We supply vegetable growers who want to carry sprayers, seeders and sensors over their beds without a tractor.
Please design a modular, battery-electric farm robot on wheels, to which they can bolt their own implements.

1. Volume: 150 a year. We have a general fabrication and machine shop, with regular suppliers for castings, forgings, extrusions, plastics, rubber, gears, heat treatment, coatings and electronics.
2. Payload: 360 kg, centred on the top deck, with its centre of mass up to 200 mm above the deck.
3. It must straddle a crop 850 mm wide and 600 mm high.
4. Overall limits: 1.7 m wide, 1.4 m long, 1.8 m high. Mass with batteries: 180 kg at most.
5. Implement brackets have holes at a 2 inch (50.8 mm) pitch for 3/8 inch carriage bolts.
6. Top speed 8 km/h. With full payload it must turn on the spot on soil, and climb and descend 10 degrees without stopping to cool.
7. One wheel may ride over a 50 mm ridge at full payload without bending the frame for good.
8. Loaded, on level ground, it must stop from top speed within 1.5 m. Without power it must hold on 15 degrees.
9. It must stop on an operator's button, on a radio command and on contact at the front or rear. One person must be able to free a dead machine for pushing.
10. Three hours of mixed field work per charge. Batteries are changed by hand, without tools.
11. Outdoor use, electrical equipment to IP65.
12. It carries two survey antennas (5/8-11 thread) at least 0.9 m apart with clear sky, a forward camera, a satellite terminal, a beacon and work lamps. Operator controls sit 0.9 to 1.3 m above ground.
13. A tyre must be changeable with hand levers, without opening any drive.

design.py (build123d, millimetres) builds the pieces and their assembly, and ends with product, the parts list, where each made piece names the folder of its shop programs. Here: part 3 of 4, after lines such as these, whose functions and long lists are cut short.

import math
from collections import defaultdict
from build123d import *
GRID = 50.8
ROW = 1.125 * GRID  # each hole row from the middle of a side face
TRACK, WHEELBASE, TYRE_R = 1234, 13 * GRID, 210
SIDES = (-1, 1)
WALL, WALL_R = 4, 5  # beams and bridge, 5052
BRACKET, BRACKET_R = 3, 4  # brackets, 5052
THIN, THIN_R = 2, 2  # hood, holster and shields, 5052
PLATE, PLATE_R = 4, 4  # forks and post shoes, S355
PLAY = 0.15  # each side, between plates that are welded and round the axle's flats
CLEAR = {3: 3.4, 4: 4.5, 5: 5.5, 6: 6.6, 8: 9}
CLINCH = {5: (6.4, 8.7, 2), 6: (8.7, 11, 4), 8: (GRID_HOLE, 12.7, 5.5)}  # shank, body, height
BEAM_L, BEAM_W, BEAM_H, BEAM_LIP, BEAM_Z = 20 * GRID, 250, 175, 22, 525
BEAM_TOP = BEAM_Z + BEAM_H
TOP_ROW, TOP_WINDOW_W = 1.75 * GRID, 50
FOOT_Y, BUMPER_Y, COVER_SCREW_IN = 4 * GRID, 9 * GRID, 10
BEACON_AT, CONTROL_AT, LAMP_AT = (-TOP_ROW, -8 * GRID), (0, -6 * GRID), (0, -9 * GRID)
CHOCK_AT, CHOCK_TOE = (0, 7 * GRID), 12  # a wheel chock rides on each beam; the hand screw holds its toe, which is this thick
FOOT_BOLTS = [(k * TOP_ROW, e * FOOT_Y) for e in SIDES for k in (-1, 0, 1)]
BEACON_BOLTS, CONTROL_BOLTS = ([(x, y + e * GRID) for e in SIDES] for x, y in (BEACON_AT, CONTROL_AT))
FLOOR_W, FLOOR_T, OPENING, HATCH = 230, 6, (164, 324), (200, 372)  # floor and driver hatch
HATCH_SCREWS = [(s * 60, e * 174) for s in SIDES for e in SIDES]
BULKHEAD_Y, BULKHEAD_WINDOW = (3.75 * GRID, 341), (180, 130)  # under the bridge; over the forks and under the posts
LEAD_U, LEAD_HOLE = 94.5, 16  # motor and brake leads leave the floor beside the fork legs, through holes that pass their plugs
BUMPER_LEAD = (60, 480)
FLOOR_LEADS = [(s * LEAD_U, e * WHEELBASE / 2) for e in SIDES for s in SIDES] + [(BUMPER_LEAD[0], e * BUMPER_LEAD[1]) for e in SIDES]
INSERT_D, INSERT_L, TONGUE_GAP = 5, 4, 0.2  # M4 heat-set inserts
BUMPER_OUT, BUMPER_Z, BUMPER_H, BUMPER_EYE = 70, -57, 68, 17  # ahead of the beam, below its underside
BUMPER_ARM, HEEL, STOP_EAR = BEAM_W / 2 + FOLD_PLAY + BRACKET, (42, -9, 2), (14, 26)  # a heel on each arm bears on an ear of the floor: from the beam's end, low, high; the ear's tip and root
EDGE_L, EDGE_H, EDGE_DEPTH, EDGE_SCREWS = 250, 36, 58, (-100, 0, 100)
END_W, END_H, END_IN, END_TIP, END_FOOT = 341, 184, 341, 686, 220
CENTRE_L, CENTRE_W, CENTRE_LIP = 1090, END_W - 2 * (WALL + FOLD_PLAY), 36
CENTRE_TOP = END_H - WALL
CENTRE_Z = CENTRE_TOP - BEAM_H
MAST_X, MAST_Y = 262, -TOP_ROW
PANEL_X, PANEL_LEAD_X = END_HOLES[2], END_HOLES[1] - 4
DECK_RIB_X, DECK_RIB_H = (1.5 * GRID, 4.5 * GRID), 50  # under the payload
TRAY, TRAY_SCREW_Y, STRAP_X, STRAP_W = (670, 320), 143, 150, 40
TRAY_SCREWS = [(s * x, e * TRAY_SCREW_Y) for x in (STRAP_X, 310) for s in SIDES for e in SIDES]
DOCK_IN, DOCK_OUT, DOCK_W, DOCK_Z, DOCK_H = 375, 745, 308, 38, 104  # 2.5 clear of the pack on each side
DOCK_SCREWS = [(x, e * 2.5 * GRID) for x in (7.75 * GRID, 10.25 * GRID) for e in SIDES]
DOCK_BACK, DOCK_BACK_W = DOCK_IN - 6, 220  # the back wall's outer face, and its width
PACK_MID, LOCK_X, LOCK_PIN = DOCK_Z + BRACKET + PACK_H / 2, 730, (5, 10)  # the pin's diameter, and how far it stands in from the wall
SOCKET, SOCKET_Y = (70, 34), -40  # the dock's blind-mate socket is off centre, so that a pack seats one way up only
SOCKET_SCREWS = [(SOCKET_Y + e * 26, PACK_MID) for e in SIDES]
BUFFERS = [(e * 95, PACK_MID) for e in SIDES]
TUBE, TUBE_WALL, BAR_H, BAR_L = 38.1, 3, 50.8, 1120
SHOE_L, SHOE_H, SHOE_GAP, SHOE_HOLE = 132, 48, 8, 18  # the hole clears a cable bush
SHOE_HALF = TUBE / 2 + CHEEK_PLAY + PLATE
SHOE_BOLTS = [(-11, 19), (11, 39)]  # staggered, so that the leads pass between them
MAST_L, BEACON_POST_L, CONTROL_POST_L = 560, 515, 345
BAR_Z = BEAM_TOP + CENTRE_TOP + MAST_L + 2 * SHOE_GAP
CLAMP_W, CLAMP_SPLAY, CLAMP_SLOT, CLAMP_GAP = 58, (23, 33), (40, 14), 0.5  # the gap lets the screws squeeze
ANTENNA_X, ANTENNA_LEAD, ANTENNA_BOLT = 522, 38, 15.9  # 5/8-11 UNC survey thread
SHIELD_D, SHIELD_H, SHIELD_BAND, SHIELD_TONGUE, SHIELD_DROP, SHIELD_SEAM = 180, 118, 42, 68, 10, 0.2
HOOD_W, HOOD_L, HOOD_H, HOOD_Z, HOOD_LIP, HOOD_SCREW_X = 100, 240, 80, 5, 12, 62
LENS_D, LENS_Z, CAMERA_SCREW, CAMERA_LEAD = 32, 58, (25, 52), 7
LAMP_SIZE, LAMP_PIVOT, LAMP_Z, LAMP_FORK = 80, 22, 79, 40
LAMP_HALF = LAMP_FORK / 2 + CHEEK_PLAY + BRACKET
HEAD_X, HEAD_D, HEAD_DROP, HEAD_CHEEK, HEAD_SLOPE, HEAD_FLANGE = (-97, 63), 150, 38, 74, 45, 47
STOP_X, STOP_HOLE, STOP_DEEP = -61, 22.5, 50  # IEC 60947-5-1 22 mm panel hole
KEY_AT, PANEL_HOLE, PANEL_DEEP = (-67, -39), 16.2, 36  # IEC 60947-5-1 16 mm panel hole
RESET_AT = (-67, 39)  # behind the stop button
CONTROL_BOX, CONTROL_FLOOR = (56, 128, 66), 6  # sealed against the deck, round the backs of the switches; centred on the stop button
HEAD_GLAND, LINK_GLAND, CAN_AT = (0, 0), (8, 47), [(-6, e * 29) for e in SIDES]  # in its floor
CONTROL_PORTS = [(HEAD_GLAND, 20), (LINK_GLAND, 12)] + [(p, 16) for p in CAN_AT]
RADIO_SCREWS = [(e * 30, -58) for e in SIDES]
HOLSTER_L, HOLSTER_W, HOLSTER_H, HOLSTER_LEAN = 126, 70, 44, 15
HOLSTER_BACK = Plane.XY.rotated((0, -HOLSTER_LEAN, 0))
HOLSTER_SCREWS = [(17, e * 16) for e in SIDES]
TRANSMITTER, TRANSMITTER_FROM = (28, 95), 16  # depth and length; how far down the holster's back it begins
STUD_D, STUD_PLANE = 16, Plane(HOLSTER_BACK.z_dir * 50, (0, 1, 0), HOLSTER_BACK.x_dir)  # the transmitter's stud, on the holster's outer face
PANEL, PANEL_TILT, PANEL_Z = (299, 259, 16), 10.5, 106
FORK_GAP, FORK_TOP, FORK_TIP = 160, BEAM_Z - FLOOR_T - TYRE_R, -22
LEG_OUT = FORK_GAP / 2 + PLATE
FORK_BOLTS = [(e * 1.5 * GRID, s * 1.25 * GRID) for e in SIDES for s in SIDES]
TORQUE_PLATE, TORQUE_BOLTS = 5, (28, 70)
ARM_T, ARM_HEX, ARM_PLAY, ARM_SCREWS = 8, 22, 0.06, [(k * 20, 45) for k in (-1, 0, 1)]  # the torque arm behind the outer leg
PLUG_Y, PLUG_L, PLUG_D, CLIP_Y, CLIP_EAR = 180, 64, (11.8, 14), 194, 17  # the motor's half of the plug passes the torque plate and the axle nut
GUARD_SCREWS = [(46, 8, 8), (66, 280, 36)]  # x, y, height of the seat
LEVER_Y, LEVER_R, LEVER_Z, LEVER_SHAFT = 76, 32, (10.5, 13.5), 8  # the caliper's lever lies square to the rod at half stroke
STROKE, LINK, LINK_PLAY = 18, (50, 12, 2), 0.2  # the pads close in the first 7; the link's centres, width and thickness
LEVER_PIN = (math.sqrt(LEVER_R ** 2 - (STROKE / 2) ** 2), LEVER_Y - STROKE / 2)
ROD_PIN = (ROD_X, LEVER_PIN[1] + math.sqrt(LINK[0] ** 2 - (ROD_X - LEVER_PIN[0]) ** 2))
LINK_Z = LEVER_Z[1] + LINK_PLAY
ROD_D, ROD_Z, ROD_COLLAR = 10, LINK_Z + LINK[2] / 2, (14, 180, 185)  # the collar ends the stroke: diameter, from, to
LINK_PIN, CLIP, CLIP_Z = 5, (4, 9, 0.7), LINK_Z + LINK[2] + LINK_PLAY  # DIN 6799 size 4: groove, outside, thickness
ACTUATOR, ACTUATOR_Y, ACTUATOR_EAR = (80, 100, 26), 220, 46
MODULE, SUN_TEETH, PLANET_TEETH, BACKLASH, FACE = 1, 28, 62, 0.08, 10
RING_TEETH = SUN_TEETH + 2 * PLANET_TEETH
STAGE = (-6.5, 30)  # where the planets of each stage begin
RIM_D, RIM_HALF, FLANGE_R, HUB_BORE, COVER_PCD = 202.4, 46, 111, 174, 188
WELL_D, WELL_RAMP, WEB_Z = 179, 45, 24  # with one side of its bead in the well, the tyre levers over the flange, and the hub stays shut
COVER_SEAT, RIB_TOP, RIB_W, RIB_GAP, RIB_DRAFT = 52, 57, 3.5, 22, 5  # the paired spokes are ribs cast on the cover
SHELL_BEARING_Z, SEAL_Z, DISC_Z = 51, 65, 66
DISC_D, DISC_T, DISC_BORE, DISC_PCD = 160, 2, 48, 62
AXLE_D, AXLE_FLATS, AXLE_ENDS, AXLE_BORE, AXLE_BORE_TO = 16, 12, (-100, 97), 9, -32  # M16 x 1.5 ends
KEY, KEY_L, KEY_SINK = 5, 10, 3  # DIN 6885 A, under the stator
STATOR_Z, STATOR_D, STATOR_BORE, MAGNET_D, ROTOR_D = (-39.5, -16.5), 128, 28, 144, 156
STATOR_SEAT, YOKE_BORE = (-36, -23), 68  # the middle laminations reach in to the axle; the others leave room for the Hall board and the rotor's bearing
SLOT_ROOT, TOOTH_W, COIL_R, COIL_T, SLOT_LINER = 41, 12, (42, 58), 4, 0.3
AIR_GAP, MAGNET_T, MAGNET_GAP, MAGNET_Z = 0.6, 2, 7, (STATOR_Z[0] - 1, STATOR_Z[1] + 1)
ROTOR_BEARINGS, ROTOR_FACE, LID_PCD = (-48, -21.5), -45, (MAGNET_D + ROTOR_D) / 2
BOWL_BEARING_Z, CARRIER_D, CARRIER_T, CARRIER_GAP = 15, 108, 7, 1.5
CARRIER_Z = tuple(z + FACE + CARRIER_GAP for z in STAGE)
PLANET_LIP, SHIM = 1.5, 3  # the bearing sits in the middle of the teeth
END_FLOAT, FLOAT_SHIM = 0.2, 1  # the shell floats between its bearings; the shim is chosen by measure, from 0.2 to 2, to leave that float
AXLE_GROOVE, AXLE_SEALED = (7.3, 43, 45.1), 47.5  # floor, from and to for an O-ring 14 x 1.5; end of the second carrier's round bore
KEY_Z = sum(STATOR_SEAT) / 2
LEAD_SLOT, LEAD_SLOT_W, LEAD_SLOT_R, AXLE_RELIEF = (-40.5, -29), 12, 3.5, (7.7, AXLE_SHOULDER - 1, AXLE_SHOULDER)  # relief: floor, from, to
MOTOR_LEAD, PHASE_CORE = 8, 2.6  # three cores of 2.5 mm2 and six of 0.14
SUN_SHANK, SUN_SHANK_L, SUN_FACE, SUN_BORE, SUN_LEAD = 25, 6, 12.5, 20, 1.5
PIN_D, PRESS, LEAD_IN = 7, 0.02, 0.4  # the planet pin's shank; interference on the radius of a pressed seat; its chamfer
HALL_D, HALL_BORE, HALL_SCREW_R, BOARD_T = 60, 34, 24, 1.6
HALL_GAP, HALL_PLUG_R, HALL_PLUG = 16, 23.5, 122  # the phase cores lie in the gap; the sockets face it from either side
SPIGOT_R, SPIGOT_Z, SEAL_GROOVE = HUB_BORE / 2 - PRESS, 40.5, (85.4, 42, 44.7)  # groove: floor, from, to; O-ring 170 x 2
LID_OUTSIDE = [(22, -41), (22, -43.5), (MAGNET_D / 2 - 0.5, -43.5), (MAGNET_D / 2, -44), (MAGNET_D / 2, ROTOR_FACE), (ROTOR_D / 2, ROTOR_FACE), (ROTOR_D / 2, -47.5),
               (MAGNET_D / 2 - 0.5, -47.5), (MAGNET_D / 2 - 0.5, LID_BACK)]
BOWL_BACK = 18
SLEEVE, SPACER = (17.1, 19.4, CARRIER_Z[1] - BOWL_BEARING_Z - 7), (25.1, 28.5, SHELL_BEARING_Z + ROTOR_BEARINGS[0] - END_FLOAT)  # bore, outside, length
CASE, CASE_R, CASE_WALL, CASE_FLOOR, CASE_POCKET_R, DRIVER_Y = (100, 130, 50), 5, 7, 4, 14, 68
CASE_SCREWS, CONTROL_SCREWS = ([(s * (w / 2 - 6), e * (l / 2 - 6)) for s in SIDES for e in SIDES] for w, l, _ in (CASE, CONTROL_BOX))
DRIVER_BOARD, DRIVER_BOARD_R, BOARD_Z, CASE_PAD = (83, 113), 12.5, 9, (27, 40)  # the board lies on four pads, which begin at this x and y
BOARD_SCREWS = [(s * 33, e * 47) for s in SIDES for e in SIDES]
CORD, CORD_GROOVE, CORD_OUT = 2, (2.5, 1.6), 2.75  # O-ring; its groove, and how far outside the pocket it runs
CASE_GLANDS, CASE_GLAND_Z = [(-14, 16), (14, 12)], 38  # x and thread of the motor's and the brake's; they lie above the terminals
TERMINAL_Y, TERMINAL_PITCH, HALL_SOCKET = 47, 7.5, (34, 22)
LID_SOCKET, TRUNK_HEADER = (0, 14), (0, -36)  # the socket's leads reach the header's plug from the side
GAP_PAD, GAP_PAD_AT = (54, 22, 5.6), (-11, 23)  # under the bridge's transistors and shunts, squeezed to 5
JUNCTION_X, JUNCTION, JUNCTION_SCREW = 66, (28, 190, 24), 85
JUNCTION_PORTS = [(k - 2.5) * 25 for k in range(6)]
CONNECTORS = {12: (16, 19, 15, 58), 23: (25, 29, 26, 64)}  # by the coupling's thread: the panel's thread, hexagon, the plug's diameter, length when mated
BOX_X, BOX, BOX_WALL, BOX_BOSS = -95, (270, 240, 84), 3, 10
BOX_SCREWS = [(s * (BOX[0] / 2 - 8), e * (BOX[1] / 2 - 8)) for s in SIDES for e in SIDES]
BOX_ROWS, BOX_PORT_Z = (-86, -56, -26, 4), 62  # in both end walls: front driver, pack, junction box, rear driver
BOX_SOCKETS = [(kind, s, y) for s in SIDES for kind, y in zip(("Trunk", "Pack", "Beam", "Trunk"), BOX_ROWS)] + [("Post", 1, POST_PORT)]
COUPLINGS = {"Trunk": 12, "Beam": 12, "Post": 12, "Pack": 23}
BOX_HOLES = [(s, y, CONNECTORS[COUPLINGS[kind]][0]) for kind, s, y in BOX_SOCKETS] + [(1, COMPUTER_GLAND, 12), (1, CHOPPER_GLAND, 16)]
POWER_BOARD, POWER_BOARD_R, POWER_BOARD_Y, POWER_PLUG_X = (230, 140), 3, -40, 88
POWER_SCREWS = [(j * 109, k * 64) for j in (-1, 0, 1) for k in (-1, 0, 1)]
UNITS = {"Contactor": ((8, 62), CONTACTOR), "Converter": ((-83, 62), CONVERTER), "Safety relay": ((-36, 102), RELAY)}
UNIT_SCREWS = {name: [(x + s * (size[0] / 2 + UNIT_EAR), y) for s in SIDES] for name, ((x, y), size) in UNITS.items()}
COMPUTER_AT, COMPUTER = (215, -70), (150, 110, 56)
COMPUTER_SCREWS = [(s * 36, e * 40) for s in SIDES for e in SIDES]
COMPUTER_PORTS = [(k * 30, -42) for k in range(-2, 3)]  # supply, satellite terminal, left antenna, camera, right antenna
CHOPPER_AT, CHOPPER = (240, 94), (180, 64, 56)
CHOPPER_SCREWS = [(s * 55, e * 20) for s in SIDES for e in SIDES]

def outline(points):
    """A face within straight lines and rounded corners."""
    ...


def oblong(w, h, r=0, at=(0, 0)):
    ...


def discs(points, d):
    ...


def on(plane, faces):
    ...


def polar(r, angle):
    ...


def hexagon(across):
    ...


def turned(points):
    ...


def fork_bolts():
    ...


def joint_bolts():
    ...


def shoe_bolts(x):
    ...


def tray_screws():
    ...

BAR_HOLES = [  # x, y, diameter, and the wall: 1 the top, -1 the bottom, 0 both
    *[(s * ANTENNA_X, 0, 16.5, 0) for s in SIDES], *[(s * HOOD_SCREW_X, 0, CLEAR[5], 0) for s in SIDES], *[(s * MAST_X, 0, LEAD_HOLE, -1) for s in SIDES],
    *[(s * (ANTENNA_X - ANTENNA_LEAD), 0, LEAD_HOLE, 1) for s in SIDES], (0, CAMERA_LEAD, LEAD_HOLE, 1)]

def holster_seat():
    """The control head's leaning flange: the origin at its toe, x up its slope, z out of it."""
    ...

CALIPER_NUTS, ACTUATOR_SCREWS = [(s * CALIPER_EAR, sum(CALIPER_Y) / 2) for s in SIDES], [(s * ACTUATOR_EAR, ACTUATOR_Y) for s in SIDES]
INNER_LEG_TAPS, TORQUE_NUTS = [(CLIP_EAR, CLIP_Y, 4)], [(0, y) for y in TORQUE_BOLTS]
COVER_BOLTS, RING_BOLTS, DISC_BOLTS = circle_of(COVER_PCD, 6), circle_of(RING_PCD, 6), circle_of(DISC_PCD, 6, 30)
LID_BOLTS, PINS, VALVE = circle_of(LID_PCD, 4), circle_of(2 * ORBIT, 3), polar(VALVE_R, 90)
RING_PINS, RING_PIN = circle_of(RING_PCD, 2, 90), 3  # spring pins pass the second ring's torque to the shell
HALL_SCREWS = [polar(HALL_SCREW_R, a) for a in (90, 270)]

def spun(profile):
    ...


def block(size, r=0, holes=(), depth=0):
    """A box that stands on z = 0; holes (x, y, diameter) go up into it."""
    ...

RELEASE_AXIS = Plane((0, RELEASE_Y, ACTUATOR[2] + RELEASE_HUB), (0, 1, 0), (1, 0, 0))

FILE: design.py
def chopper():
    """Its resistor lies in a finned bar."""
    w, _, h = CHOPPER
    with BuildPart() as part:
        add(block(CHOPPER, 4, [(*p, 5) for p in CHOPPER_SCREWS], 12))
        extrude([Pos(0, 0, h) * oblong(w, 5, 0, (0, k * 8)) for k in range(-3, 4)], -24, mode=Mode.SUBTRACT)
    return part.part


def computer():
    w, _, h = COMPUTER
    with BuildPart() as part:
        add(block(COMPUTER, 6, [(*p, 5) for p in COMPUTER_SCREWS], 12))
        extrude([Pos(0, 0, h) * oblong(w, 4, 0, (0, k * 8)) for k in range(-3, 4)], -12, mode=Mode.SUBTRACT)
        extrude(on(Plane.XY.offset(h), discs(COMPUTER_PORTS, 14)), 14)
    return part.part


def junction_box():
    with BuildPart() as part:
        add(block(JUNCTION, 5, [(0, e * JUNCTION_SCREW, 4) for e in SIDES], 10))
        extrude(on(Plane.XY.offset(JUNCTION[2]), discs([(0, y) for y in JUNCTION_PORTS], 15)), 22)
    return part.part


def tube_plug():
    """Its ribbed body is pushed into the crossbar, along -z."""
    with BuildPart() as part:
        extrude(oblong(TUBE, BAR_H, 2), 3)
        extrude(oblong(TUBE - 2 * TUBE_WALL + 2 * PRESS, BAR_H - 2 * TUBE_WALL + 2 * PRESS, 1), -14)
        extrude(oblong(TUBE - 4 * TUBE_WALL, BAR_H - 4 * TUBE_WALL, 1), -14, mode=Mode.SUBTRACT)
    return part.part


def antenna():
    r = ANTENNA_BOLT / 2
    return spun([(r, 0), (20, 0), (20, 26), (34, 38), (76, 56, 4), (76, 70, 8), (40, 92, 80), (0, 94), (0, 26), (r, 26)])


def antenna_bolt():
    with BuildPart() as part:
        extrude(hexagon(23.8), 10)
        extrude(discs([(0, 0)], ANTENNA_BOLT), -76.2)
    return part.part


def camera():
    """Origin on the lens's axis, at the face that lies against the hood; z forward."""
    with BuildPart() as part:
        extrude(oblong(64, 42, 5), -52)
        revolve(turned([(0, 0), (LENS_D / 2 - 0.5, 0), (LENS_D / 2 - 0.5, 6), (11, 6), (9, 2), (0, 2)]), Axis.Z)
        extrude(discs([(s * CAMERA_SCREW[0], CAMERA_SCREW[1] - LENS_Z) for s in SIDES], 4), -10, mode=Mode.SUBTRACT)
    return part.part


def beacon_base():
    with BuildPart() as part:
        extrude(oblong(44, SHOE_L - 6, 8), 14)
        revolve(turned([(0, 14), (26, 14), (26, 30), (54, 33, 2), (55, 42), (58, 43, 1), (59, 54), (0, 54)]), Axis.Z)
        extrude(discs([(0, e * GRID) for e in SIDES], 8), 14, mode=Mode.SUBTRACT)
    return part.part


def beacon_collar():
    """Two grooves run round it."""
    grooves = [p for z in (59, 69) for p in ((58, z), (56.5, z + 1), (56.5, z + 3), (58, z + 4))]
    return spun([(0, 54), (58, 54), *grooves, (58, 92, 5), (0, 92)])


def beacon_leds():
    """A column of five rings."""
    rings = [p for z in range(94, 129, 7) for p in ((24, z), (27, z + 1), (27, z + 5), (24, z + 6))]
    return spun([(0, 92), (24, 92), *rings, (24, 130), (0, 130)])


def lamp_body():
    """Origin on the pivot; it shines along z, and y is up."""
    mid = LAMP_Z - LAMP_PIVOT
    with BuildPart() as part:
        extrude(Pos(0, 0, -8) * oblong(LAMP_SIZE, LAMP_SIZE, 9, (0, mid)), 34)
        extrude([Pos(0, 0, -8) * oblong(3, LAMP_SIZE - 12, 0, (k * 9, mid)) for k in range(-3, 4)], -16)
        extrude(Pos(0, 0, 26) * oblong(LAMP_SIZE - 16, LAMP_SIZE - 16, 6, (0, mid)), -6, mode=Mode.SUBTRACT)
        extrude(Plane.YZ * discs([(mid, 9)], 10)[0], LAMP_SIZE / 2 + 3, both=True)  # the screw heads on its sides
        extrude([Plane.YZ.offset(x) * Pos(mid, 9) * hexagon(4) for x in (-LAMP_SIZE / 2 - 3, LAMP_SIZE / 2 + 1)], 2, mode=Mode.SUBTRACT)
        extrude(oblong(20, 20, 0, (0, 10)), 7, both=True)
        extrude(Plane.YZ * discs([(0, 0)], 16)[0], LAMP_FORK / 2, both=True)
        extrude(Plane.YZ * discs([(0, 0)], CLEAR[6])[0], LAMP_FORK / 2, both=True, mode=Mode.SUBTRACT)
    return part.part


def lamp_lens():
    mid = LAMP_Z - LAMP_PIVOT
    with BuildPart() as part:
        extrude(Pos(0, 0, 20) * oblong(LAMP_SIZE - 16, LAMP_SIZE - 16, 6, (0, mid)), 5)
        with Locations((0, mid, 25)), GridLocations(30, 30, 2, 2):
            Cone(6, 14, 4, align=(Align.CENTER, Align.CENTER, Align.MAX), mode=Mode.SUBTRACT)
        extrude([Pos(0, mid, 25) * Rot(Z=a) * oblong(LAMP_SIZE, 1, 0) for a in (0, 90)], -0.6, mode=Mode.SUBTRACT)
        extrude(Pos(0, mid, 24) * discs([(0, 0)], 6)[0], 2)  # the screw in its middle
        extrude(Pos(0, mid, 26) * hexagon(2.5), -1.5, mode=Mode.SUBTRACT)
    return part.part


PANEL_PLANE = Plane((0, 0, PANEL_Z), (math.cos(math.radians(PANEL_TILT)), 0, -math.sin(math.radians(PANEL_TILT))), (math.sin(math.radians(PANEL_TILT)), 0, math.cos(math.radians(PANEL_TILT))))


def satellite_panel():
    with BuildPart() as part:
        extrude(PANEL_PLANE * oblong(*PANEL[:2], 5), PANEL[2])
    return part.part


def panel_foot():
    """The terminal's tilt foot, with a stub of the posts' section."""
    with BuildPart() as part:
        extrude(Pos(0, 0, SHOE_GAP) * oblong(TUBE, TUBE, 2), SHOE_H)
        extrude(Pos(0, 0, SHOE_H + 4) * oblong(84, 80, 12, (22, 0)), PANEL_Z)
        split(bisect_by=PANEL_PLANE, keep=Keep.BOTTOM)
        extrude(on(Plane.YZ, discs(SHOE_BOLTS, CLEAR[6])), TUBE, both=True, mode=Mode.SUBTRACT)
    return part.part


def radio():
    """z away from the control head's cheek, y up. Its lid stands a little proud of the case, and has a screw in each corner."""
    with BuildPart() as part:
        extrude(oblong(76, 86, 6, (0, 6)), 35)
        extrude(Pos(0, 0, 35) * oblong(80, 94, 8, (0, 6)), 9)
        fillet(part.edges().group_by(Axis.Z)[-1], 2)
        screws = [(s * 31, 6 + e * 38) for s in SIDES for e in SIDES]
        extrude(on(Plane.XY.offset(44), discs(screws, 8)), -3, mode=Mode.SUBTRACT)
        extrude(on(Plane.XY.offset(41), discs(screws, 6)), 2)
        extrude(Plane.XZ.offset(37) * discs([(0, 22)], 16)[0], 16)
        extrude(discs([(x, 0) for x, _ in RADIO_SCREWS], 5), 10, mode=Mode.SUBTRACT)
    return part.part


def transmitter():
    """In the holster's frame, with its stop button outward; the rubber stud on its back is pressed into the holster."""
    (deep, long), back = TRANSMITTER, HOLSTER_BACK
    with BuildPart() as part:
        extrude(back.offset(TRANSMITTER_FROM) * oblong(deep, HOLSTER_W - 2 * (THIN + 1), 5, (THIN + deep / 2, 0)), long)
        extrude(STUD_PLANE.offset(THIN + deep) * discs([(0, 0)], 24)[0], 8)
        extrude(STUD_PLANE.offset(THIN) * discs([(0, 0)], STUD_D + 2 * PRESS)[0], -2 * THIN)
    return part.part


def wheel_chock():
    """Origin under the hole in its toe; the tyre rolls onto the toe and against the slope."""
    with BuildPart() as part:
        extrude(Plane.XZ * outline([(-30, 0), (105, 0), (105, 80, 8), (85, 80, 8), (26, CHOCK_TOE, 8), (-30, CHOCK_TOE, 3)]), 40, both=True)
        extrude(discs([(0, 0)], CLEAR[8]), CHOCK_TOE, mode=Mode.SUBTRACT)
    return part.part


# ======== Where the copies sit, and in what order they go in

PLACES, BODIES, JOINS = defaultdict(list), defaultdict(list), []
UP, DOWN = (0, 0, 1), (0, 0, -1)
CORNERS = {"front left": (-1, -1), "front right": (1, -1), "rear left": (-1, 1), "rear right": (1, 1)}


def at(point=(0, 0, 0), z=UP, x=None):
    """A place whose z points along z."""
    return Location(Plane(point, x or ((0, 1, 0) if abs(z[0]) > 0.9 else (1, 0, 0)), z))


def pattern(frame, points, z, way=UP):
    return [frame * at((*p, z), way) for p in points]


def towards(frame, way):
    return [round(v, 4) for v in (frame * Pos(way)).position - frame.position]


def copy(piece, place, body=None):
    PLACES[piece].append(place)
    name = f"{piece}-{len(PLACES[piece])}"
    if body:
        BODIES[body].append(name)
    return name


class Job:
    """A list of assembly steps: the product's, or those of a group that is built aside."""

    def __init__(self, name=None, body=None):
        self.name, self.body, self.steps = name, body, []

    def step(self, names, frame, way, travel):
        """way: a direction in the frame, or a list of moves out of the place."""
        route = {"path": [towards(frame, move) for move in way]} if isinstance(way, list) else {"from": towards(frame, way), "travel": travel}
        self.steps.append({"put": names, **(route if any("put" in step for step in self.steps) else {})})

    def put(self, piece, places, travel=40, way=UP, to=None, join="press", body=None):
        """Copies of a piece, which come from the way given in their own coordinates."""
        places = places if isinstance(places, list) else [places]
        names = [copy(piece, p, body or self.body) for p in places]
        ways = [tuple(v for move in (way if isinstance(way, list) else [way]) for v in towards(p, move)) for p in places]
        for w in dict.fromkeys(ways):
            self.step([n for n, v in zip(names, ways) if v == w], places[ways.index(w)], way, travel)
        JOINS.extend([n, to, join] for n in names if to)
        return names[0]

    def unit(self, pieces, place, travel=40, way=UP):
        """The parts of one bought unit."""
        names = [copy(piece, place, self.body) for piece in pieces]
        self.step(names, place, way, travel)
        return names[0]

    def moving_unit(self, parts, frame, travel=40):
        """A bought unit whose parts (piece, place, body) move on each other; gives all their copies."""
        names = [copy(*part) for part in parts]
        self.step(names, frame, UP, travel)
        return names

    def bearing(self, size, place, way, housing, body):
        """Pressed into its housing; the inner ring slides onto its seat, against a shoulder."""
        inner, outer = copy(f"Bearing {size} inner ring", place), copy(f"Bearing {size} outer ring", place, body)
        self.step([inner, outer], place, way, 40)
        JOINS.append([outer, housing, "press"])

    def pour(self, piece, place):
        name = copy(piece, place, self.body)
        self.steps.append({"put": [name], "in_place": "poured"})
        return name

    def fit(self, group, frame, way, travel=0):
        self.steps.append({"group": group.name, "steps": group.steps})
        self.step(["@" + group.name], frame, way, travel)


JOINTS, STOPS, LOOPS, COUPLES, DRIVES, WHEELS = [], [], [], [], [], []


def corner_frame(s, e):
    """x along the beam, y up, z outward."""
    return at((s * TRACK / 2, e * WHEELBASE / 2, TYRE_R), (s, 0, 0), (0, s, 0))


def hinge(body, place):
    JOINTS.append({"name": body, "type": "hinge", "on": "frame", "moves": body, "at": [round(v, 3) for v in place.position], "axis": [1, 0, 0]})


def planet_set(name, stage, hub):
    """A fixed carrier with its three planets, each turned into mesh."""
    job, z = Job(f"{name} carrier {stage + 1}"), STAGE[stage]
    carrier = job.put(("First carrier", "Second carrier")[stage], hub)
    job.put("Planet shim", pattern(hub, PINS, CARRIER_Z[stage] - SHIM), way=DOWN)
    planets = []
    for k, spot in enumerate(PINS):
        body, seat = f"{name} planet {3 * stage + k + 1}", hub * Pos(*spot, z)
        wheel = Job(body, body)
        planet = wheel.put("Planet gear", seat * Rot(Z=120 * k * (1 + SUN_TEETH / PLANET_TEETH) + 180 / PLANET_TEETH))
        wheel.bearing("608", seat * Pos(0, 0, PLANET_LIP), UP, planet, body)
        job.fit(wheel, hub, DOWN, 40)
        job.put("Planet pin", seat * Pos(0, 0, PLANET_LIP), way=DOWN, to=carrier)
        hinge(body, seat)
        planets.append((body, planet))
    return job, carrier, planets


def hub_cover(name, side, place):
    job = Job(f"{name} {side} cover", name + " wheel")
    cover = job.put("Hub cover", place)
    job.bearing("6005", place * Pos(0, 0, SHELL_BEARING_Z), DOWN, cover, job.body)
    job.put("Shaft seal", place * Pos(0, 0, SEAL_Z), to=cover)
    job.put("Cover O-ring", place * Pos(0, 0, sum(SEAL_GROOVE[1:]) / 2), 20, DOWN)
    return job


def hub_motor(name, s, e):
    """Built on its axle, from the stator outward. The train is sun, planets, ring; twice, with both carriers fixed."""
    hub = corner_frame(s, e)
    wheel, rotor, bowl = (f"{name} {part}" for part in ("wheel", "rotor", "bowl"))
    job, along = Job(name + " hub"), lambda z: hub * Pos(0, 0, z)
    axle = job.put("Axle", hub)
    job.put("Key", hub * at((STATOR_BORE / 2 - KEY_SINK, 0, KEY_Z), (1, 0, 0)), 20, to=axle)
    stator = job.unit(["Stator core", "Stator winding"], along(STATOR_Z[0]), 150)
    JOINS.append([stator, axle, "press"])
    job.put("Hall board", hub * at((0, 0, STATOR_SEAT[0]), DOWN), 80)
    job.put("Screw M3x6", pattern(hub, HALL_SCREWS, STATOR_SEAT[0] - BOARD_T, DOWN))

    cup_job = Job(rotor, rotor)
    cup = cup_job.put("Rotor cup", hub)
    magnets = cup_job.put("Rotor magnet ring", along(MAGNET_Z[0]), way=DOWN, to=cup, join="glue")
    cup_job.bearing("6805", along(ROTOR_BEARINGS[1]), DOWN, cup, rotor)
    first_sun = cup_job.put("Sun gear", along(STAGE[0] - SUN_LEAD), to=cup)
    job.fit(cup_job, hub, UP, 160)
    lid_job = Job(rotor + " lid", rotor)
    lid = lid_job.put("Rotor lid", hub)
    lid_job.bearing("6805", along(ROTOR_BEARINGS[0]), UP, lid, rotor)
    lid_job.put("Encoder magnet", along(LID_OUTSIDE[1][1]), to=lid, join="glue")
    job.fit(lid_job, hub, DOWN, 80)
    job.put("Screw M3x8 with thread lock", pattern(hub, LID_BOLTS, LID_OUTSIDE[-2][1], DOWN), body=rotor)

    first, _, first_planets = planet_set(name, 0, hub)
    job.fit(first, hub, UP, 120)
    bowl_job = Job(bowl, bowl)
    dish = bowl_job.put("Gear bowl", hub)
    bowl_job.bearing("6903", along(BOWL_BEARING_Z), DOWN, dish, bowl)
    second_sun = bowl_job.put("Sun gear", along(STAGE[1] - SUN_LEAD), to=dish)
    first_ring = bowl_job.put("Ring gear", along(STAGE[0]), way=DOWN)  # each ring goes in with 13 g of lithium EP grease NLGI 1 in its teeth, for the life of the hub
    bowl_job.put("Screw M3x20 with thread lock", pattern(hub, RING_BOLTS, BOWL_BACK))
    job.fit(bowl_job, hub, UP, 120)
    job.put("Axle sleeve", along(CARRIER_Z[1] - SLEEVE[2]), 90)
    job.put("Axle O-ring", along(sum(AXLE_GROOVE[1:]) / 2), 70)

    job.put("Bearing spacer", along(-SHELL_BEARING_Z), 70, DOWN)
    job.fit(hub_cover(name, "inner", hub * Rot(Y=180)), hub, DOWN, 80)
    shell_job = Job(name + " shell", wheel)
    shell = shell_job.put("Hub shell", hub)
    second_ring = shell_job.put("Ring gear", along(STAGE[1]))  # greased like the first
    shell_job.put("Screw M3x12 with thread lock", pattern(hub, RING_BOLTS, WEB_Z, DOWN), 90)
    for place in pattern(hub, RING_PINS, WEB_Z):
        JOINS.append([shell_job.put("Spring pin", place, to=second_ring), shell, "press"])
    shell_job.put("Valve seal", hub * at((*VALVE, -RIM_HALF), DOWN))
    shell_job.put("Tyre valve", hub * at((*VALVE, -RIM_HALF - 1), DOWN))
    job.fit(shell_job, hub, UP, 160)
    job.put("Screw M6x16 with thread lock", pattern(hub, COVER_BOLTS, -COVER_SEAT, DOWN), body=wheel)
    tread = job.put("Tyre", at(tuple(hub.position), (1, 0, 0)), 180, (0, 0, s), shell, body=wheel)  # the lugs point the same way on both sides
    second, carrier, second_planets = planet_set(name, 1, hub)
    job.fit(second, hub, UP, 90)
    job.put("Float shim", along(SHELL_BEARING_Z - FLOAT_SHIM), 60)
    job.fit(hub_cover(name, "outer", hub), hub, UP, 80)
    job.put("Screw M6x16 with thread lock", pattern(hub, COVER_BOLTS, COVER_SEAT), body=wheel)
    job.put("Brake disc", along(DISC_Z), 50, body=wheel)
    job.put("Disc screw with thread lock", pattern(hub, DISC_BOLTS, DISC_Z + DISC_T), body=wheel)
    job.put("Torque arm", along(FORK_GAP / 2 - ARM_T), to=carrier, join="glue")  # retaining compound: it stays on while the wheel is fitted
    JOINS.append([job.pour("Lead potting", along(AXLE_ENDS[0])), axle, "glue"])

    for body in (wheel, bowl, rotor):
        hinge(body, hub)
    for ring_body, ring_gear, planets, sun_body, sun in ((wheel, second_ring, second_planets, bowl, second_sun), (bowl, first_ring, first_planets, rotor, first_sun)):
        COUPLES.extend({"follows": body, "drive": ring_body, "ratio": RING_TEETH / PLANET_TEETH, "between": [planet, ring_gear]} for body, planet in planets)
        COUPLES.append({"follows": sun_body, "drive": planets[0][0], "ratio": -PLANET_TEETH / SUN_TEETH, "between": [sun, planets[0][1]]})
    DRIVES.append({"joint": wheel, "by": [stator, magnets], "rated": 75, "peak": 140, "speed": 606, "brake": True})
    WHEELS.append([wheel, tread])
    return job


def fork(name, hub):
    job = Job(name + " fork")
    crown = job.put("Fork crown", hub)
    other = job.put("Fork crown", hub * Rot(Y=180), way=(1, 0, 0), to=crown, join="weld")
    outer = job.put("Outer leg", hub * Pos(0, 0, FORK_GAP / 2))
    inner = job.put("Inner leg", hub * Pos(0, 0, -LEG_OUT), way=DOWN)
    JOINS.extend([plate, half, "weld"] for plate in (outer, inner) for half in (crown, other))  # MIG fillets, inside
    job.put("Clinch nut M6", pattern(hub, CALIPER_NUTS, FORK_GAP / 2, DOWN), 15, to=outer)
    job.put("Clinch nut M8", pattern(hub, TORQUE_NUTS, -FORK_GAP / 2), 15, to=inner)
    return job


def brake(job, name, hub):
    """The actuator's rod draws the caliper's lever up through the link."""
    face, (rod, link, lever, release) = hub * Pos(0, 0, LEG_OUT), (f"{name} brake{part}" for part in ("", " link", " lever", " release"))
    job.moving_unit([("Brake caliper", hub), ("Caliper lever", face, lever)], hub, 60)
    job.put("Screw M6x16 with thread lock", pattern(face, CALIPER_NUTS, 6))
    case, slider, handle = job.moving_unit([("Brake actuator", face), ("Actuator rod", face, rod), ("Brake release lever", face, release)], hub)
    job.put("Screw M4x8 with thread lock", pattern(face, ACTUATOR_SCREWS, 3))
    job.put("Brake link", face * at(((Vector(LEVER_PIN) + Vector(ROD_PIN)) / 2 + (0, 0, LINK_Z)), UP, Vector(ROD_PIN) - Vector(LEVER_PIN)), 20, body=link)
    for spot, body in ((LEVER_PIN, lever), (ROD_PIN, rod)):
        job.put("Retaining clip", face * Pos(*spot, CLIP_Z), 12, (1, 0, 0), body=body)
    axis = lambda point, way: {"at": [round(v, 3) for v in (face * Pos(point)).position], "axis": towards(face, way)}
    JOINTS.extend([{"name": rod, "type": "slide", "on": "frame", "moves": rod, **axis((*ROD_PIN, ROD_Z), (0, 1, 0)), "range": [0, STROKE]},
                   {"name": link, "type": "hinge", "on": rod, "moves": link, **axis((*ROD_PIN, ROD_Z), UP)},
                   {"name": lever, "type": "hinge", "on": "frame", "moves": lever, **axis((0, LEVER_Y, LEVER_Z[0] / 2), UP)},
                   {"name": release, "type": "hinge", "on": "frame", "moves": release, **axis(RELEASE_AXIS.origin, (-1, 0, 0)), "range": [0, 90], "holds_by": [handle, case]}])
    LOOPS.append({"between": [link, lever], **axis((*LEVER_PIN, ROD_Z), UP)})
    STOPS.extend({"joint": joint, "at": end, "between": [moving, case]} for joint, moving, ends in ((rod, slider, (0, STROKE)), (release, handle, (0, 90))) for end in ends)
    DRIVES.append({"joint": rod, "by": [case, slider], "rated": 250, "peak": 250, "speed": STROKE})


def mount_wheel(job, name, s, e):
    hub = corner_frame(s, e)
    job.fit(fork(name, hub), hub, (0, -1, 0), 60)
    job.put("Frame screw M8x16", [hub * at((x, FORK_TOP - PLATE, z), (0, -1, 0)) for x, z in FORK_BOLTS], 350)
    brake(job, name, hub)
    job.fit(hub_motor(name, s, e), hub, (0, -1, 0), 260)
    job.put("Axle shim", hub * Pos(0, 0, -FORK_GAP / 2), 40, (0, -1, 0))
    job.put("Torque plate", hub * at((0, 0, -LEG_OUT), DOWN, (-1, 0, 0)))
    job.put("Torque screw with thread lock", pattern(hub, TORQUE_NUTS, -LEG_OUT - TORQUE_PLATE, DOWN))
    job.put("Axle washer", hub * Pos(0, 0, LEG_OUT))
    job.put("Axle nut with thread lock", [hub * Pos(0, 0, LEG_OUT + 3), hub * at((0, 0, -LEG_OUT - TORQUE_PLATE), DOWN)])  # 30 N m
    job.put("Arm screw with thread lock", pattern(hub, ARM_SCREWS, LEG_OUT))


def plug_in_wheel(job, name, s, e):
    hub, pair = corner_frame(s, e), Job(name + " plug")
    place = hub * at((0, PLUG_Y, -LEAD_U), DOWN, (-1, 0, 0))
    halves = pair.put("Motor plug", place)
    pair.put("Plug clip", place * Pos(0, CLIP_Y - PLUG_Y), way=(0, 1, 0), to=halves, join="clamp")
    job.fit(pair, hub, DOWN, 40)
    job.put("Screw M4x8 with thread lock", hub * at((CLIP_EAR, CLIP_Y, -LEG_OUT - 3), DOWN))
    job.put("Fork guard", hub * Pos(0, 0, LEG_OUT), 60)
    for (x, y, seat), size in zip(GUARD_SCREWS, ("Guard screw M4x12", "Guard screw M4x40")):
        job.put(size, pattern(hub, [(-x, y), (x, y)], LEG_OUT + seat), 60)


def beam_frame(s):
    return Pos(s * TRACK / 2, 0, BEAM_Z)


def driver_frame(s, e):
    return beam_frame(s) * Pos(0, e * DRIVER_Y, -FLOOR_T) * Rot(Z=90 - 90 * e)


def end_frame(s, e):
    """Under the beam's end, with -y pointing away from it."""
    return beam_frame(s) * Pos(0, e * BEAM_L / 2) * Rot(Z=90 + 90 * e)


def driver(name, place):
    job = Job(name + " driver")
    case = job.put("Driver case", place)
    job.put("Gap pad", place * Pos(*GAP_PAD_AT, CASE_FLOOR), 60, to=case, join="glue")  # by its adhesive side
    job.put("Driver board", place * Pos(0, 0, BOARD_Z))
    job.put("Screw M3x6", pattern(place, BOARD_SCREWS, BOARD_Z + BOARD_T), 50)
    for x, d in CASE_GLANDS:
        job.put(f"Gland M{d}", place * at((x, CASE[1] / 2, CASE_GLAND_Z), (0, 1, 0)))
    job.put("Driver seal", place * Pos(0, 0, CASE[2] - CORD_GROOVE[1] / 2))
    lid = Job(name + " driver lid")
    lid.put("Driver lid", place * Pos(0, 0, CASE[2]))
    lid.put("Trunk socket", place * Pos(*LID_SOCKET, CASE[2] + WALL))
    job.fit(lid, place, UP, 40)
    job.put("Screw M4x12", pattern(place, CASE_SCREWS, CASE[2] + WALL))
    return job


def side_unit(side, s):
    """One beam with its forks and wheels."""
    job, frame = Job(side + " side"), beam_frame(s)
    beam = job.put("Side beam", frame)
    for y in BULKHEAD_Y:
        job.put("Bulkhead", [frame * at((0, e * y, BEAM_H / 2 + 2 * PLAY), (0, e, 0)) for e in SIDES], 340, to=beam, join="weld")  # held up against the deck; TIG stitches
    job.put("Clinch nut M8", pattern(frame, FOOT_BOLTS + [LAMP_AT, CHOCK_AT] + (BEACON_BOLTS if s < 0 else CONTROL_BOLTS), BEAM_H - WALL, DOWN), 15, to=beam)
    job.put("Clinch nut M8", [frame * at((u * (BEAM_W / 2 - WALL), e * BUMPER_Y, BEAM_H / 2 - ROW), (-u, 0, 0)) for u in SIDES for e in SIDES], 40, to=beam)
    bottom = Job(side + " floor")
    floor = bottom.put("Beam floor", frame)
    bottom.put("Clinch nut M8", pattern(frame, fork_bolts(), 0), 15, to=floor)
    bottom.put("Clinch nut M6", pattern(frame, HATCH_SCREWS, 0), 15, to=floor)
    job.fit(bottom, frame, DOWN, 40)
    JOINS.append([floor, beam, "weld"])
    for end, e in (("front", -1), ("rear", 1)):
        mount_wheel(job, f"{end} {side}", s, e)
    return job


def wire_side(job, side, s):
    """The drivers come with their motor and brake leads. Their trunks hang out of the beam, and are plugged in as the hatch goes up."""
    frame, hatch = beam_frame(s), Job(side + " hatch")
    hatch.put("Driver hatch", frame * Pos(0, 0, -FLOOR_T))
    for end, e in (("front", -1), ("rear", 1)):
        hatch.fit(driver(f"{end} {side}", driver_frame(s, e)), frame, UP, 40)
        hatch.put("Screw M4x12", pattern(driver_frame(s, e), CASE_SCREWS, -WALL, DOWN))
    hatch.put("Junction box", frame * Pos(JUNCTION_X, 0, -FLOOR_T), 80)
    hatch.put("Screw M4x12", pattern(frame, [(JUNCTION_X, e * JUNCTION_SCREW) for e in SIDES], -FLOOR_T - WALL, DOWN))
    hatch.put("Trunk plug", [driver_frame(s, e) * Pos(*LID_SOCKET, CASE[2] + WALL) for e in SIDES])
    job.fit(hatch, frame, DOWN, 120)
    job.put("Screw M6x16 with thread lock", pattern(frame, HATCH_SCREWS, -FLOOR_T - WALL, DOWN))
    job.put("Grommet", pattern(frame, FLOOR_LEADS, 0, DOWN), 20)
    for end, e in (("front", -1), ("rear", 1)):
        plug_in_wheel(job, f"{end} {side}", s, e)


def beam_end(job, name, s, e):
    frame = end_frame(s, e)
    cap, screws = Job(name + " cover"), lambda x: [frame * at((u * x, COVER_SCREW_IN, BEAM_H / 2 + v * ROW), (u, 0, 0)) for u in SIDES for v in SIDES]
    cover = cap.put("End cover", frame * at((0, 0, BEAM_H / 2), (0, -1, 0)))
    cap.put("Cover insert", screws(BEAM_W / 2 - WALL - 2 * TONGUE_GAP), 15, to=cover)
    job.fit(cap, frame, (0, -1, 0), 40)
    bumper = Job(name + " bumper")
    bumper.put("Bumper bracket", frame)
    bumper.put("Safety edge", frame * at((0, -BUMPER_OUT, BUMPER_Z), (0, -1, 0)))
    bumper.put("Screw M5x10", [frame * at((x, BRACKET - BUMPER_OUT, BUMPER_Z), (0, 1, 0)) for x in EDGE_SCREWS])
    job.fit(bumper, frame, (0, -1, 0), 110)
    job.put("Frame screw M8x16", [frame * at((u * BUMPER_ARM, BEAM_L / 2 - BUMPER_Y, BEAM_H / 2 - ROW), (u, 0, 0)) for u in SIDES])
    job.put("Screw M4x8", screws(BEAM_W / 2))


BRIDGE = Pos(0, 0, BEAM_TOP)
BOX_FRAME = BRIDGE * Pos(BOX_X, 0, CENTRE_Z)


def bridge_end_frame(s):
    return BRIDGE * Rot(Z=90 - 90 * s)


def latch_frame(s):
    """On the dock's front wall."""
    return BRIDGE * at((s * LOCK_X, -DOCK_W / 2, PACK_MID), (0, -1, 0))


def box_port(s, y):
    return BOX_FRAME * at((s * BOX[0] / 2, y, BOX_PORT_Z), (s, 0, 0), (0, s, 0))

def electrics():
    """The tray is wired and tried on the bench."""
    box = Job("power box")
    box.put("Power box", BOX_FRAME)
    box.put("Power board", BOX_FRAME * Pos(0, POWER_BOARD_Y, BOX_BOSS), 100)
    box.put("Screw M3x6", pattern(BOX_FRAME * Pos(0, POWER_BOARD_Y), POWER_SCREWS, BOX_BOSS + BOARD_T), 100)
    for piece, (spot, _) in UNITS.items():
        box.put(piece, BOX_FRAME * Pos(*spot, BOX_BOSS), 100)
        box.put("Screw M4x8", pattern(BOX_FRAME, UNIT_SCREWS[piece], BOX_BOSS + 3), 100)
    for kind, s, y in BOX_SOCKETS:
        box.put(kind + " socket", box_port(s, y))
    for s, y, d in BOX_HOLES[len(BOX_SOCKETS):]:
        box.put(f"Gland M{d}", box_port(s, y))
    box.put("Power box lid", BOX_FRAME * Pos(0, 0, BOX[2]))
    box.put("Screw M5x14", pattern(BOX_FRAME, BOX_SCREWS, BOX[2] + 4))
    job = Job("electrics")
    job.put("Bridge floor", BRIDGE * Pos(0, 0, CENTRE_Z))
    job.fit(box, BRIDGE, UP, 40)
    job.put("Computer", BRIDGE * Pos(*COMPUTER_AT, CENTRE_Z))
    job.put("Brake chopper", BRIDGE * Pos(*CHOPPER_AT, CENTRE_Z))
    job.put("Screw M5x14", pattern(BRIDGE, tray_screws(), CENTRE_Z - WALL, DOWN))
    return job


def bridge():
    job = Job("bridge")
    centre = job.put("Bridge centre", BRIDGE)
    for x in DECK_RIB_X:
        job.put("Deck rib", [BRIDGE * at((s * x, 0, CENTRE_TOP - WALL), (s, 0, 0), (0, s, 0)) for s in SIDES], CENTRE_L / 2, to=centre, join="weld")  # TIG stitches
    for s in SIDES:
        job.put("Clinch nut M8", pattern(BRIDGE, shoe_bolts(s * MAST_X) + shoe_bolts(-PANEL_X) * (s < 0), CENTRE_TOP - WALL, DOWN), 15, to=centre)
        job.put("Clinch nut M8", [BRIDGE * at((s * x, e * (CENTRE_W / 2 - WALL), z), (0, -e, 0)) for x, z in joint_bolts() for e in SIDES], 15, to=centre)
    job.put("Clinch nut M6", pattern(BRIDGE, TRAY_SCREWS, CENTRE_Z + WALL), 15, to=centre)
    job.fit(electrics(), BRIDGE, DOWN, 120)
    job.put("Floor strap", pattern(BRIDGE, [(s * STRAP_X, 0) for s in SIDES], CENTRE_Z - WALL), way=DOWN)
    job.put("Screw M6x20", pattern(BRIDGE, TRAY_SCREWS[:4], CENTRE_Z - 2 * WALL, DOWN))
    job.put("Screw M6x16 with thread lock", pattern(BRIDGE, TRAY_SCREWS[4:], CENTRE_Z - WALL, DOWN))
    for side, s in (("left", -1), ("right", 1)):
        frame, dock = bridge_end_frame(s), Job(side + " dock")
        tray = dock.put("Battery dock", frame)
        dock.put("Clinch nut M6", pattern(frame, DOCK_SCREWS, CENTRE_TOP - WALL - BRACKET, DOWN), 15, to=tray)
        dock.put("Clinch nut M8", latch_frame(s), 15, to=tray)
        dock.put("Dock socket", frame, 60, (1, 0, 0))
        dock.put("Screw M5x10", [frame * at((DOCK_BACK, *p), (-1, 0, 0)) for p in SOCKET_SCREWS])
        dock.put("Dock buffer", [frame * at((DOCK_BACK + BRACKET, *p), (1, 0, 0)) for p in BUFFERS])
        dock.put("Screw M4x8 with thread lock", [frame * at((DOCK_BACK, *p), (-1, 0, 0)) for p in BUFFERS])
        job.fit(dock, frame, [(0, 0, -8), (200, 0, 0)])
        job.put("Bridge end", frame, 200)
        job.put("Screw M6x16 with thread lock", pattern(frame, DOCK_SCREWS, END_H))
        job.put("Frame screw M8x16", [frame * at((x, e * END_W / 2, z), (0, e, 0)) for x, z in joint_bolts() for e in SIDES])
    return job


def shoe_bolting(job, shoe):
    """The nuts face the robot's middle."""
    x, s = SHOE_HALF, math.copysign(1, shoe.position.X)
    job.put("Screw M6x55", [shoe * at((s * x, y, z), (s, 0, 0)) for y, z in SHOE_BOLTS], 70)
    job.put("Lock nut M6", [shoe * at((-s * x, y, z), (-s, 0, 0)) for y, z in SHOE_BOLTS], 20)


def upright(job, piece, foot, length):
    """A post between two shoes, bolted to the grid; gives the top of its head."""
    top = foot * Pos(0, 0, length + 2 * SHOE_GAP)
    job.put("Post shoe", foot)
    job.put("Frame screw M8x16", pattern(foot, [(0, e * GRID) for e in SIDES], PLATE), 70)
    job.put(piece, foot * Pos(0, 0, SHOE_GAP + length / 2), 60)
    shoe_bolting(job, foot)
    job.put("Post shoe", top * Rot(X=180), 60, DOWN)
    shoe_bolting(job, top * Rot(X=180))
    return top


def deck_frame(s, spot):
    return beam_frame(s) * Pos(*spot, BEAM_H)


BAR = Pos(0, MAST_Y, BAR_Z)


def mast(job):
    job.put("Cable bush", pattern(BRIDGE, [(s * MAST_X, MAST_Y) for s in SIDES], CENTRE_TOP), to="Bridge centre-1")
    heads = [upright(job, "Mast post", BRIDGE * Pos(s * MAST_X, MAST_Y, CENTRE_TOP), MAST_L) for s in SIDES]
    bar = Job("crossbar")
    tube = bar.put("Crossbar", BAR * Pos(0, 0, BAR_H / 2))
    bar.put("Cable bush", [BAR * at((x, y, BAR_H * (wall > 0)), (0, 0, wall)) for x, y, _, wall in BAR_HOLES if wall], to=tube)
    bar.put("Tube plug", [BAR * at((s * BAR_L / 2, 0, BAR_H / 2), (s, 0, 0)) for s in SIDES], to=tube)
    job.fit(bar, BAR, UP, 40)
    for top in heads:
        job.put("Bar clamp", top, 70)
        job.put("Frame screw M8x20", pattern(top, [(0, e * GRID) for e in SIDES], CLAMP_GAP + BRACKET), 70)
        job.put("Lock nut M8", pattern(top, [(0, e * GRID) for e in SIDES], -PLATE, DOWN), 50)
    for side, s in (("left", -1), ("right", 1)):
        place, shield = BAR * Pos(s * ANTENNA_X, 0), Job(side + " shield")
        ring_name = shield.put("Antenna shield", place * Pos(0, 0, -SHIELD_DROP))
        shield.put("Shield floor", place, way=DOWN, to=ring_name, join="weld")  # TIG
        job.fit(shield, BAR, (s, 0, 0), 150)
        job.put("GNSS antenna", place * Pos(0, 0, BAR_H), 80)
        job.put("Antenna bolt", place * at((0, 0, -BRACKET), DOWN), 100)
    hood, face = Job("camera"), BAR * at((0, THIN - HOOD_L / 2, LENS_Z), (0, -1, 0))
    cover = hood.put("Camera hood", BAR)
    hood.put("Clinch nut M5", pattern(BAR, [(s * HOOD_SCREW_X, 0) for s in SIDES], BAR_H + THIN), to=cover)
    hood.unit(["Camera", "Camera lens"], face, way=[(0, 0, -10), (0, -90, 0)])
    hood.put("Screw M4x8", pattern(face, [(s * CAMERA_SCREW[0], CAMERA_SCREW[1] - LENS_Z) for s in SIDES], THIN))
    job.fit(hood, BAR, UP, 70)
    job.put("Screw M5x55", pattern(BAR, [(s * HOOD_SCREW_X, 0) for s in SIDES], 0, DOWN), 80)


def control_station(job):
    top = upright(job, "Control post", deck_frame(1, CONTROL_AT), CONTROL_POST_L)
    desk, seat = Job("control head"), top * Location(holster_seat())
    head = desk.put("Control head", top)
    desk.put("Clinch nut M5", pattern(seat, HOLSTER_SCREWS, -BRACKET, DOWN), way=[(0, 0, 8), (-90, 0, 0)], to=head)
    desk.put("Radio receiver", top * at((HEAD_X[0], 0, RADIO_SCREWS[0][1]), (-1, 0, 0), (0, -1, 0)))
    desk.put("Screw M5x10", [top * at((HEAD_X[0] + BRACKET, y, z), (1, 0, 0)) for y, z in RADIO_SCREWS], 20)
    desk.unit(["Stop button", "Stop button cap"], top * Pos(STOP_X, 0, BRACKET), 70)
    desk.put("Stop button nut", top * at((STOP_X, 0, 0), DOWN), 90)
    for piece, spot in (("Key switch", KEY_AT), ("Reset button", RESET_AT)):
        desk.put(piece, top * Pos(*spot, BRACKET), 60)
        desk.put("Panel nut", top * at((*spot, 0), DOWN), 45)
    case, floor = Job("control box"), top * Pos(STOP_X, 0, -CONTROL_BOX[2])
    case.put("Control box", floor)
    for spot, d in CONTROL_PORTS:
        case.put("CAN socket" if spot in CAN_AT else f"Gland M{d}", floor * at((*spot, 0), DOWN))
    case.put("Control box seal", floor * Pos(0, 0, CONTROL_BOX[2] - CORD_GROOVE[1] / 2))
    desk.fit(case, top, DOWN, 90)
    desk.put("Screw M4x12", pattern(top * Pos(STOP_X, 0), CONTROL_SCREWS, BRACKET))
    holster = desk.put("Pendant holster", seat)
    desk.put("Screw M5x8", pattern(seat, HOLSTER_SCREWS, THIN), 20)
    job.fit(desk, top, UP, 200)
    job.put("Frame screw M8x20", top * Pos(0, GRID, BRACKET))
    job.put("Lock nut M8", top * at((0, GRID, -PLATE), DOWN), 50)
    job.put("Display ball", top * Pos(0, -GRID, BRACKET))
    job.put("Frame screw M8x16", top * at((0, -GRID, -PLATE), DOWN), 60)
    job.put("Radio transmitter", seat, 60, tuple(HOLSTER_BACK.x_dir), holster)


def plan():
    job = Job()
    job.fit(side_unit("left", -1), BRIDGE, UP)
    job.fit(bridge(), BRIDGE, UP, 60)
    job.fit(side_unit("right", 1), BRIDGE, DOWN, 60)
    for s in SIDES:
        job.put("Frame screw M8x16", pattern(beam_frame(s), FOOT_BOLTS, BEAM_H + WALL), 220)
    for side, s in (("left", -1), ("right", 1)):
        wire_side(job, side, s)
    for kind, s, y in BOX_SOCKETS:
        job.put(kind + " plug", box_port(s, y), way=[(0, 0, 12), (0, -100, 0)])  # through the hand holes
    mast(job)
    job.put("Cable bush", BRIDGE * Pos(-PANEL_LEAD_X, MAST_Y, END_H), to="Bridge end-1")
    foot = BRIDGE * Pos(-PANEL_X, MAST_Y, END_H)
    job.put("Post shoe", foot)
    job.put("Frame screw M8x20", pattern(foot, [(0, e * GRID) for e in SIDES], PLATE), 70)
    job.unit(["Satellite panel foot", "Satellite panel"], foot, 60)
    shoe_bolting(job, foot)
    job.put("Cable bush", deck_frame(-1, BEACON_AT), to="Side beam-1")
    top = upright(job, "Beacon post", deck_frame(-1, BEACON_AT), BEACON_POST_L)
    job.unit(["Beacon base", "Beacon collar", "Beacon lens", "Beacon LEDs"], top)
    job.put("Frame screw M8x16", pattern(top, [(0, e * GRID) for e in SIDES], -PLATE, DOWN), 60)
    control_station(job)
    for s in SIDES:
        seat = deck_frame(s, LAMP_AT)
        job.put("Lamp bracket", seat)
        job.put("Frame screw M8x16", seat * Pos(0, 0, BRACKET), 60)
        job.unit(["Work lamp", "Work lamp lens"], seat * at((0, 0, LAMP_PIVOT), (0, -1, 0)), 40, (0, 1, 0))
        job.put("Screw M6x55", seat * at((LAMP_HALF, 0, LAMP_PIVOT), (1, 0, 0)), 70)
        job.put("Lock nut M6", seat * at((-LAMP_HALF, 0, LAMP_PIVOT), (-1, 0, 0)), 20)
        stow = deck_frame(s, CHOCK_AT)
        job.put("Wheel chock", stow)
        job.put("Chock screw", stow * Pos(0, 0, CHOCK_TOE), 60)
    for name, (s, e) in CORNERS.items():
        beam_end(job, name, s, e)
    for s in SIDES:
        job.unit(["Battery latch", "Battery latch pin"], latch_frame(s) * Pos(0, 0, CLINCH[8][2]))
        pack = job.unit(["Battery pack", "Battery handle", "Battery switch", "Battery charge cap"], bridge_end_frame(s), 380, (1, 0, 0))
        JOINS.extend([button, pack, "press"] for button in job.steps[-1]["put"][2:])  # as the pack comes
        job.steps[-1]["aside"] = {f"Battery latch pin-{len(PLACES['Battery latch pin'])}": [0, -LOCK_PIN[1], 0]}
    return job.steps


def copies(piece, shape):
    return [place * shape for place in PLACES[piece]]


# ======== Cables

BEND = 3.3  # radius, in diameters


def spots(frame, *points):
    return [(frame * Pos(p)).position for p in points]


def cable(d, points, finish="black rubber"):
    """Straight runs between the points, with an arc at each corner."""
    ways = [(b - a).normalized() for a, b in zip(points, points[1:])]
    through = [(points[0], ways[0])]
    for p, a, b in zip(points[1:], ways, ways[1:]):
        half = math.radians(a.get_angle(b)) / 2
        if half > 0.001:
            reach, bulge = BEND * d * math.tan(half), BEND * d * (1 / math.cos(half) - 1)
            through += [(p - a * reach, a), (p + (b - a).normalized() * bulge, (a + b).normalized()), (p + b * reach, b)]
    through.append((points[-1], ways[-1]))
    return {"d": d, "finish": finish, "through": [["frame", [round(v, 2) for v in p], [round(v, 3) for v in way]] for p, way in through]}


def wheel_cables(s, e):
    """From the driver to the motor's plug and the brake; from the plug through the hollow axle to the coils and the Hall board."""
    case, beam, hub = driver_frame(s, e), beam_frame(s), corner_frame(s, e)
    (motor, _), (brake, _), wall, board = *CASE_GLANDS, CASE[1] / 2 - 8, BOARD_Z + BOARD_T
    run = lambda x, side, lane: spots(case, (x, 110, CASE_GLAND_Z), (x, 160, lane + FLOOR_T)) + spots(beam, (side * s * LEAD_U, e * WHEELBASE / 2, lane))
    out = [cable(MOTOR_LEAD, spots(case, (motor, wall, CASE_GLAND_Z)) + run(motor, -1, 44) + spots(hub, (0, PLUG_Y + PLUG_L / 2, -LEAD_U))),
           cable(4, spots(case, (brake, TERMINAL_Y - 2, board), (brake, TERMINAL_Y - 2, CASE_GLAND_Z)) + run(brake, 1, 62) + spots(hub, (0, ACTUATOR_Y + ACTUATOR[1] / 2, LEAD_U)))]
    for k in (-1, 0, 1):
        x = motor + k * TERMINAL_PITCH
        out.append(cable(PHASE_CORE, spots(case, (motor + k * PHASE_CORE, wall, CASE_GLAND_Z), (x, TERMINAL_Y, CASE_GLAND_Z), (x, TERMINAL_Y, board))))
    over = CASE_GLAND_Z + PHASE_CORE
    out.append(cable(2, spots(case, (motor, wall, over), (motor, TERMINAL_Y - 8, over), (*HALL_SOCKET, over), (*HALL_SOCKET, board))))
    out.append(cable(4, spots(case, (*LID_SOCKET, CASE[2] + WALL - 8), (*LID_SOCKET, 28), (*TRUNK_HEADER, 28), (*TRUNK_HEADER, board))))
    loop, split = AXLE_ENDS[0] - 27, LEAD_SLOT[0] - 16
    out.append(cable(MOTOR_LEAD, spots(hub, (0, PLUG_Y - PLUG_L / 2, -LEAD_U), (0, 136, -LEAD_U), (0, 84, loop), (0, 0, loop), (0, 0, split))))
    turn, dip, level, yoke = STATOR_SEAT[0] + 2.8, STATOR_SEAT[0] - 2.8, STATOR_Z[0] - COIL_T / 2, YOKE_BORE / 2
    for x, y, lane in ((0.3, -2.8, -3.9), (2.5, -1.3, -1.3), (2.5, 1.3, 1.3)):
        out.append(cable(PHASE_CORE, spots(hub, (x, y, split), (x, y, turn), (-17.5, lane, dip), (7 - yoke, lane, dip), (-yoke, lane, level), (-COIL_R[0], lane, level))))
    way = [(0.3, 2.8, split), (0.3, 2.8, turn), (-14.5, 3.9, dip), (-25, 3.9, dip), (-22, 15.5, dip), (*polar(HALL_PLUG_R, HALL_PLUG), dip)]
    out.append(cable(2, spots(hub, *way)))
    way = [(COIL_R[0], 210, level), (yoke, 210, level), (yoke - 5, 210, dip), (HALL_PLUG_R, 215, dip), (HALL_PLUG_R, -HALL_PLUG, dip)]
    out.append(cable(1.4, spots(hub, *[(*polar(r, a), z) for r, a, z in way])))  # the winding's thermistor
    return out


def from_box(kind, s, y):
    """From a plug on the power box, straight along the bridge."""
    return spots(box_port(s, y), (0, 0, CONNECTORS[COUPLINGS[kind]][3]))


def to_beam(kind, s, y, lane, high=18):
    """From the power box, under the dock, to above the beam's middle window."""
    level, drop = CENTRE_Z + BOX_PORT_Z, DOCK_IN - 28
    return from_box(kind, s, y) + spots(BRIDGE, (s * (drop - 28), y, level), (s * drop, y, high), (s * (DOCK_IN + 60), y, high), (s * (TRACK / 2 - TOP_ROW / 2), lane, high))


def from_port(s, k, lane):
    """Up from a port of a beam's junction box."""
    return spots(beam_frame(s), (JUNCTION_X, JUNCTION_PORTS[k], JUNCTION[2] + 22 - FLOOR_T), (JUNCTION_X, JUNCTION_PORTS[k], lane))


def side_cables(s):
    """The pack's lead, the trunks with their loops for lowering the hatch, and what the junction box feeds."""
    beam, window, (front, pack, junction, rear) = beam_frame(s), -s * TOP_ROW / 2, BOX_ROWS
    rise = spots(BRIDGE, (s * (DOCK_IN - 56), pack, CENTRE_Z + BOX_PORT_Z), (s * (DOCK_IN - 32), s * SOCKET_Y, PACK_MID), (s * (DOCK_BACK + BRACKET), s * SOCKET_Y, PACK_MID))
    out = [cable(8, from_box("Pack", s, pack) + rise)]
    for y, e in ((front, -1), (rear, 1)):
        lid, high = e * (DRIVER_Y + LID_SOCKET[1]), 140
        loop = [(window, e * 30, high), (1.4 * window, e * 168, high), (0, e * 168, high), (0, lid, high), (0, lid, CASE[2] + WALL - FLOOR_T + CONNECTORS[12][3])]
        out.append(cable(8, to_beam("Trunk", s, y, e * 30) + spots(beam, *loop)))
    out.append(cable(6, to_beam("Beam", s, junction, -2) + spots(beam, (window, -2, 120), (window, 130, 120), (40, 130, 72)) + from_port(s, 3, 72)[::-1]))
    for k, e in ((0, -1), (5, 1)):
        u, y = BUMPER_LEAD
        out.append(cable(4, from_port(s, k, 90) + spots(beam, (u, e * y, 90), (u, e * y, BUMPER_Z), (u, e * (BEAM_L / 2 + BUMPER_OUT), BUMPER_Z))))
    back, rise = LAMP_AT[1] + 8, (TOP_ROW / 2, LAMP_AT[1] + 66)
    out.append(cable(5, from_port(s, 1, 106) + spots(beam, (*rise, 106), (*rise, BEAM_H + 50), (34, back + 20, BEAM_H + 50), (34, back, BEAM_H + 50))))
    return out
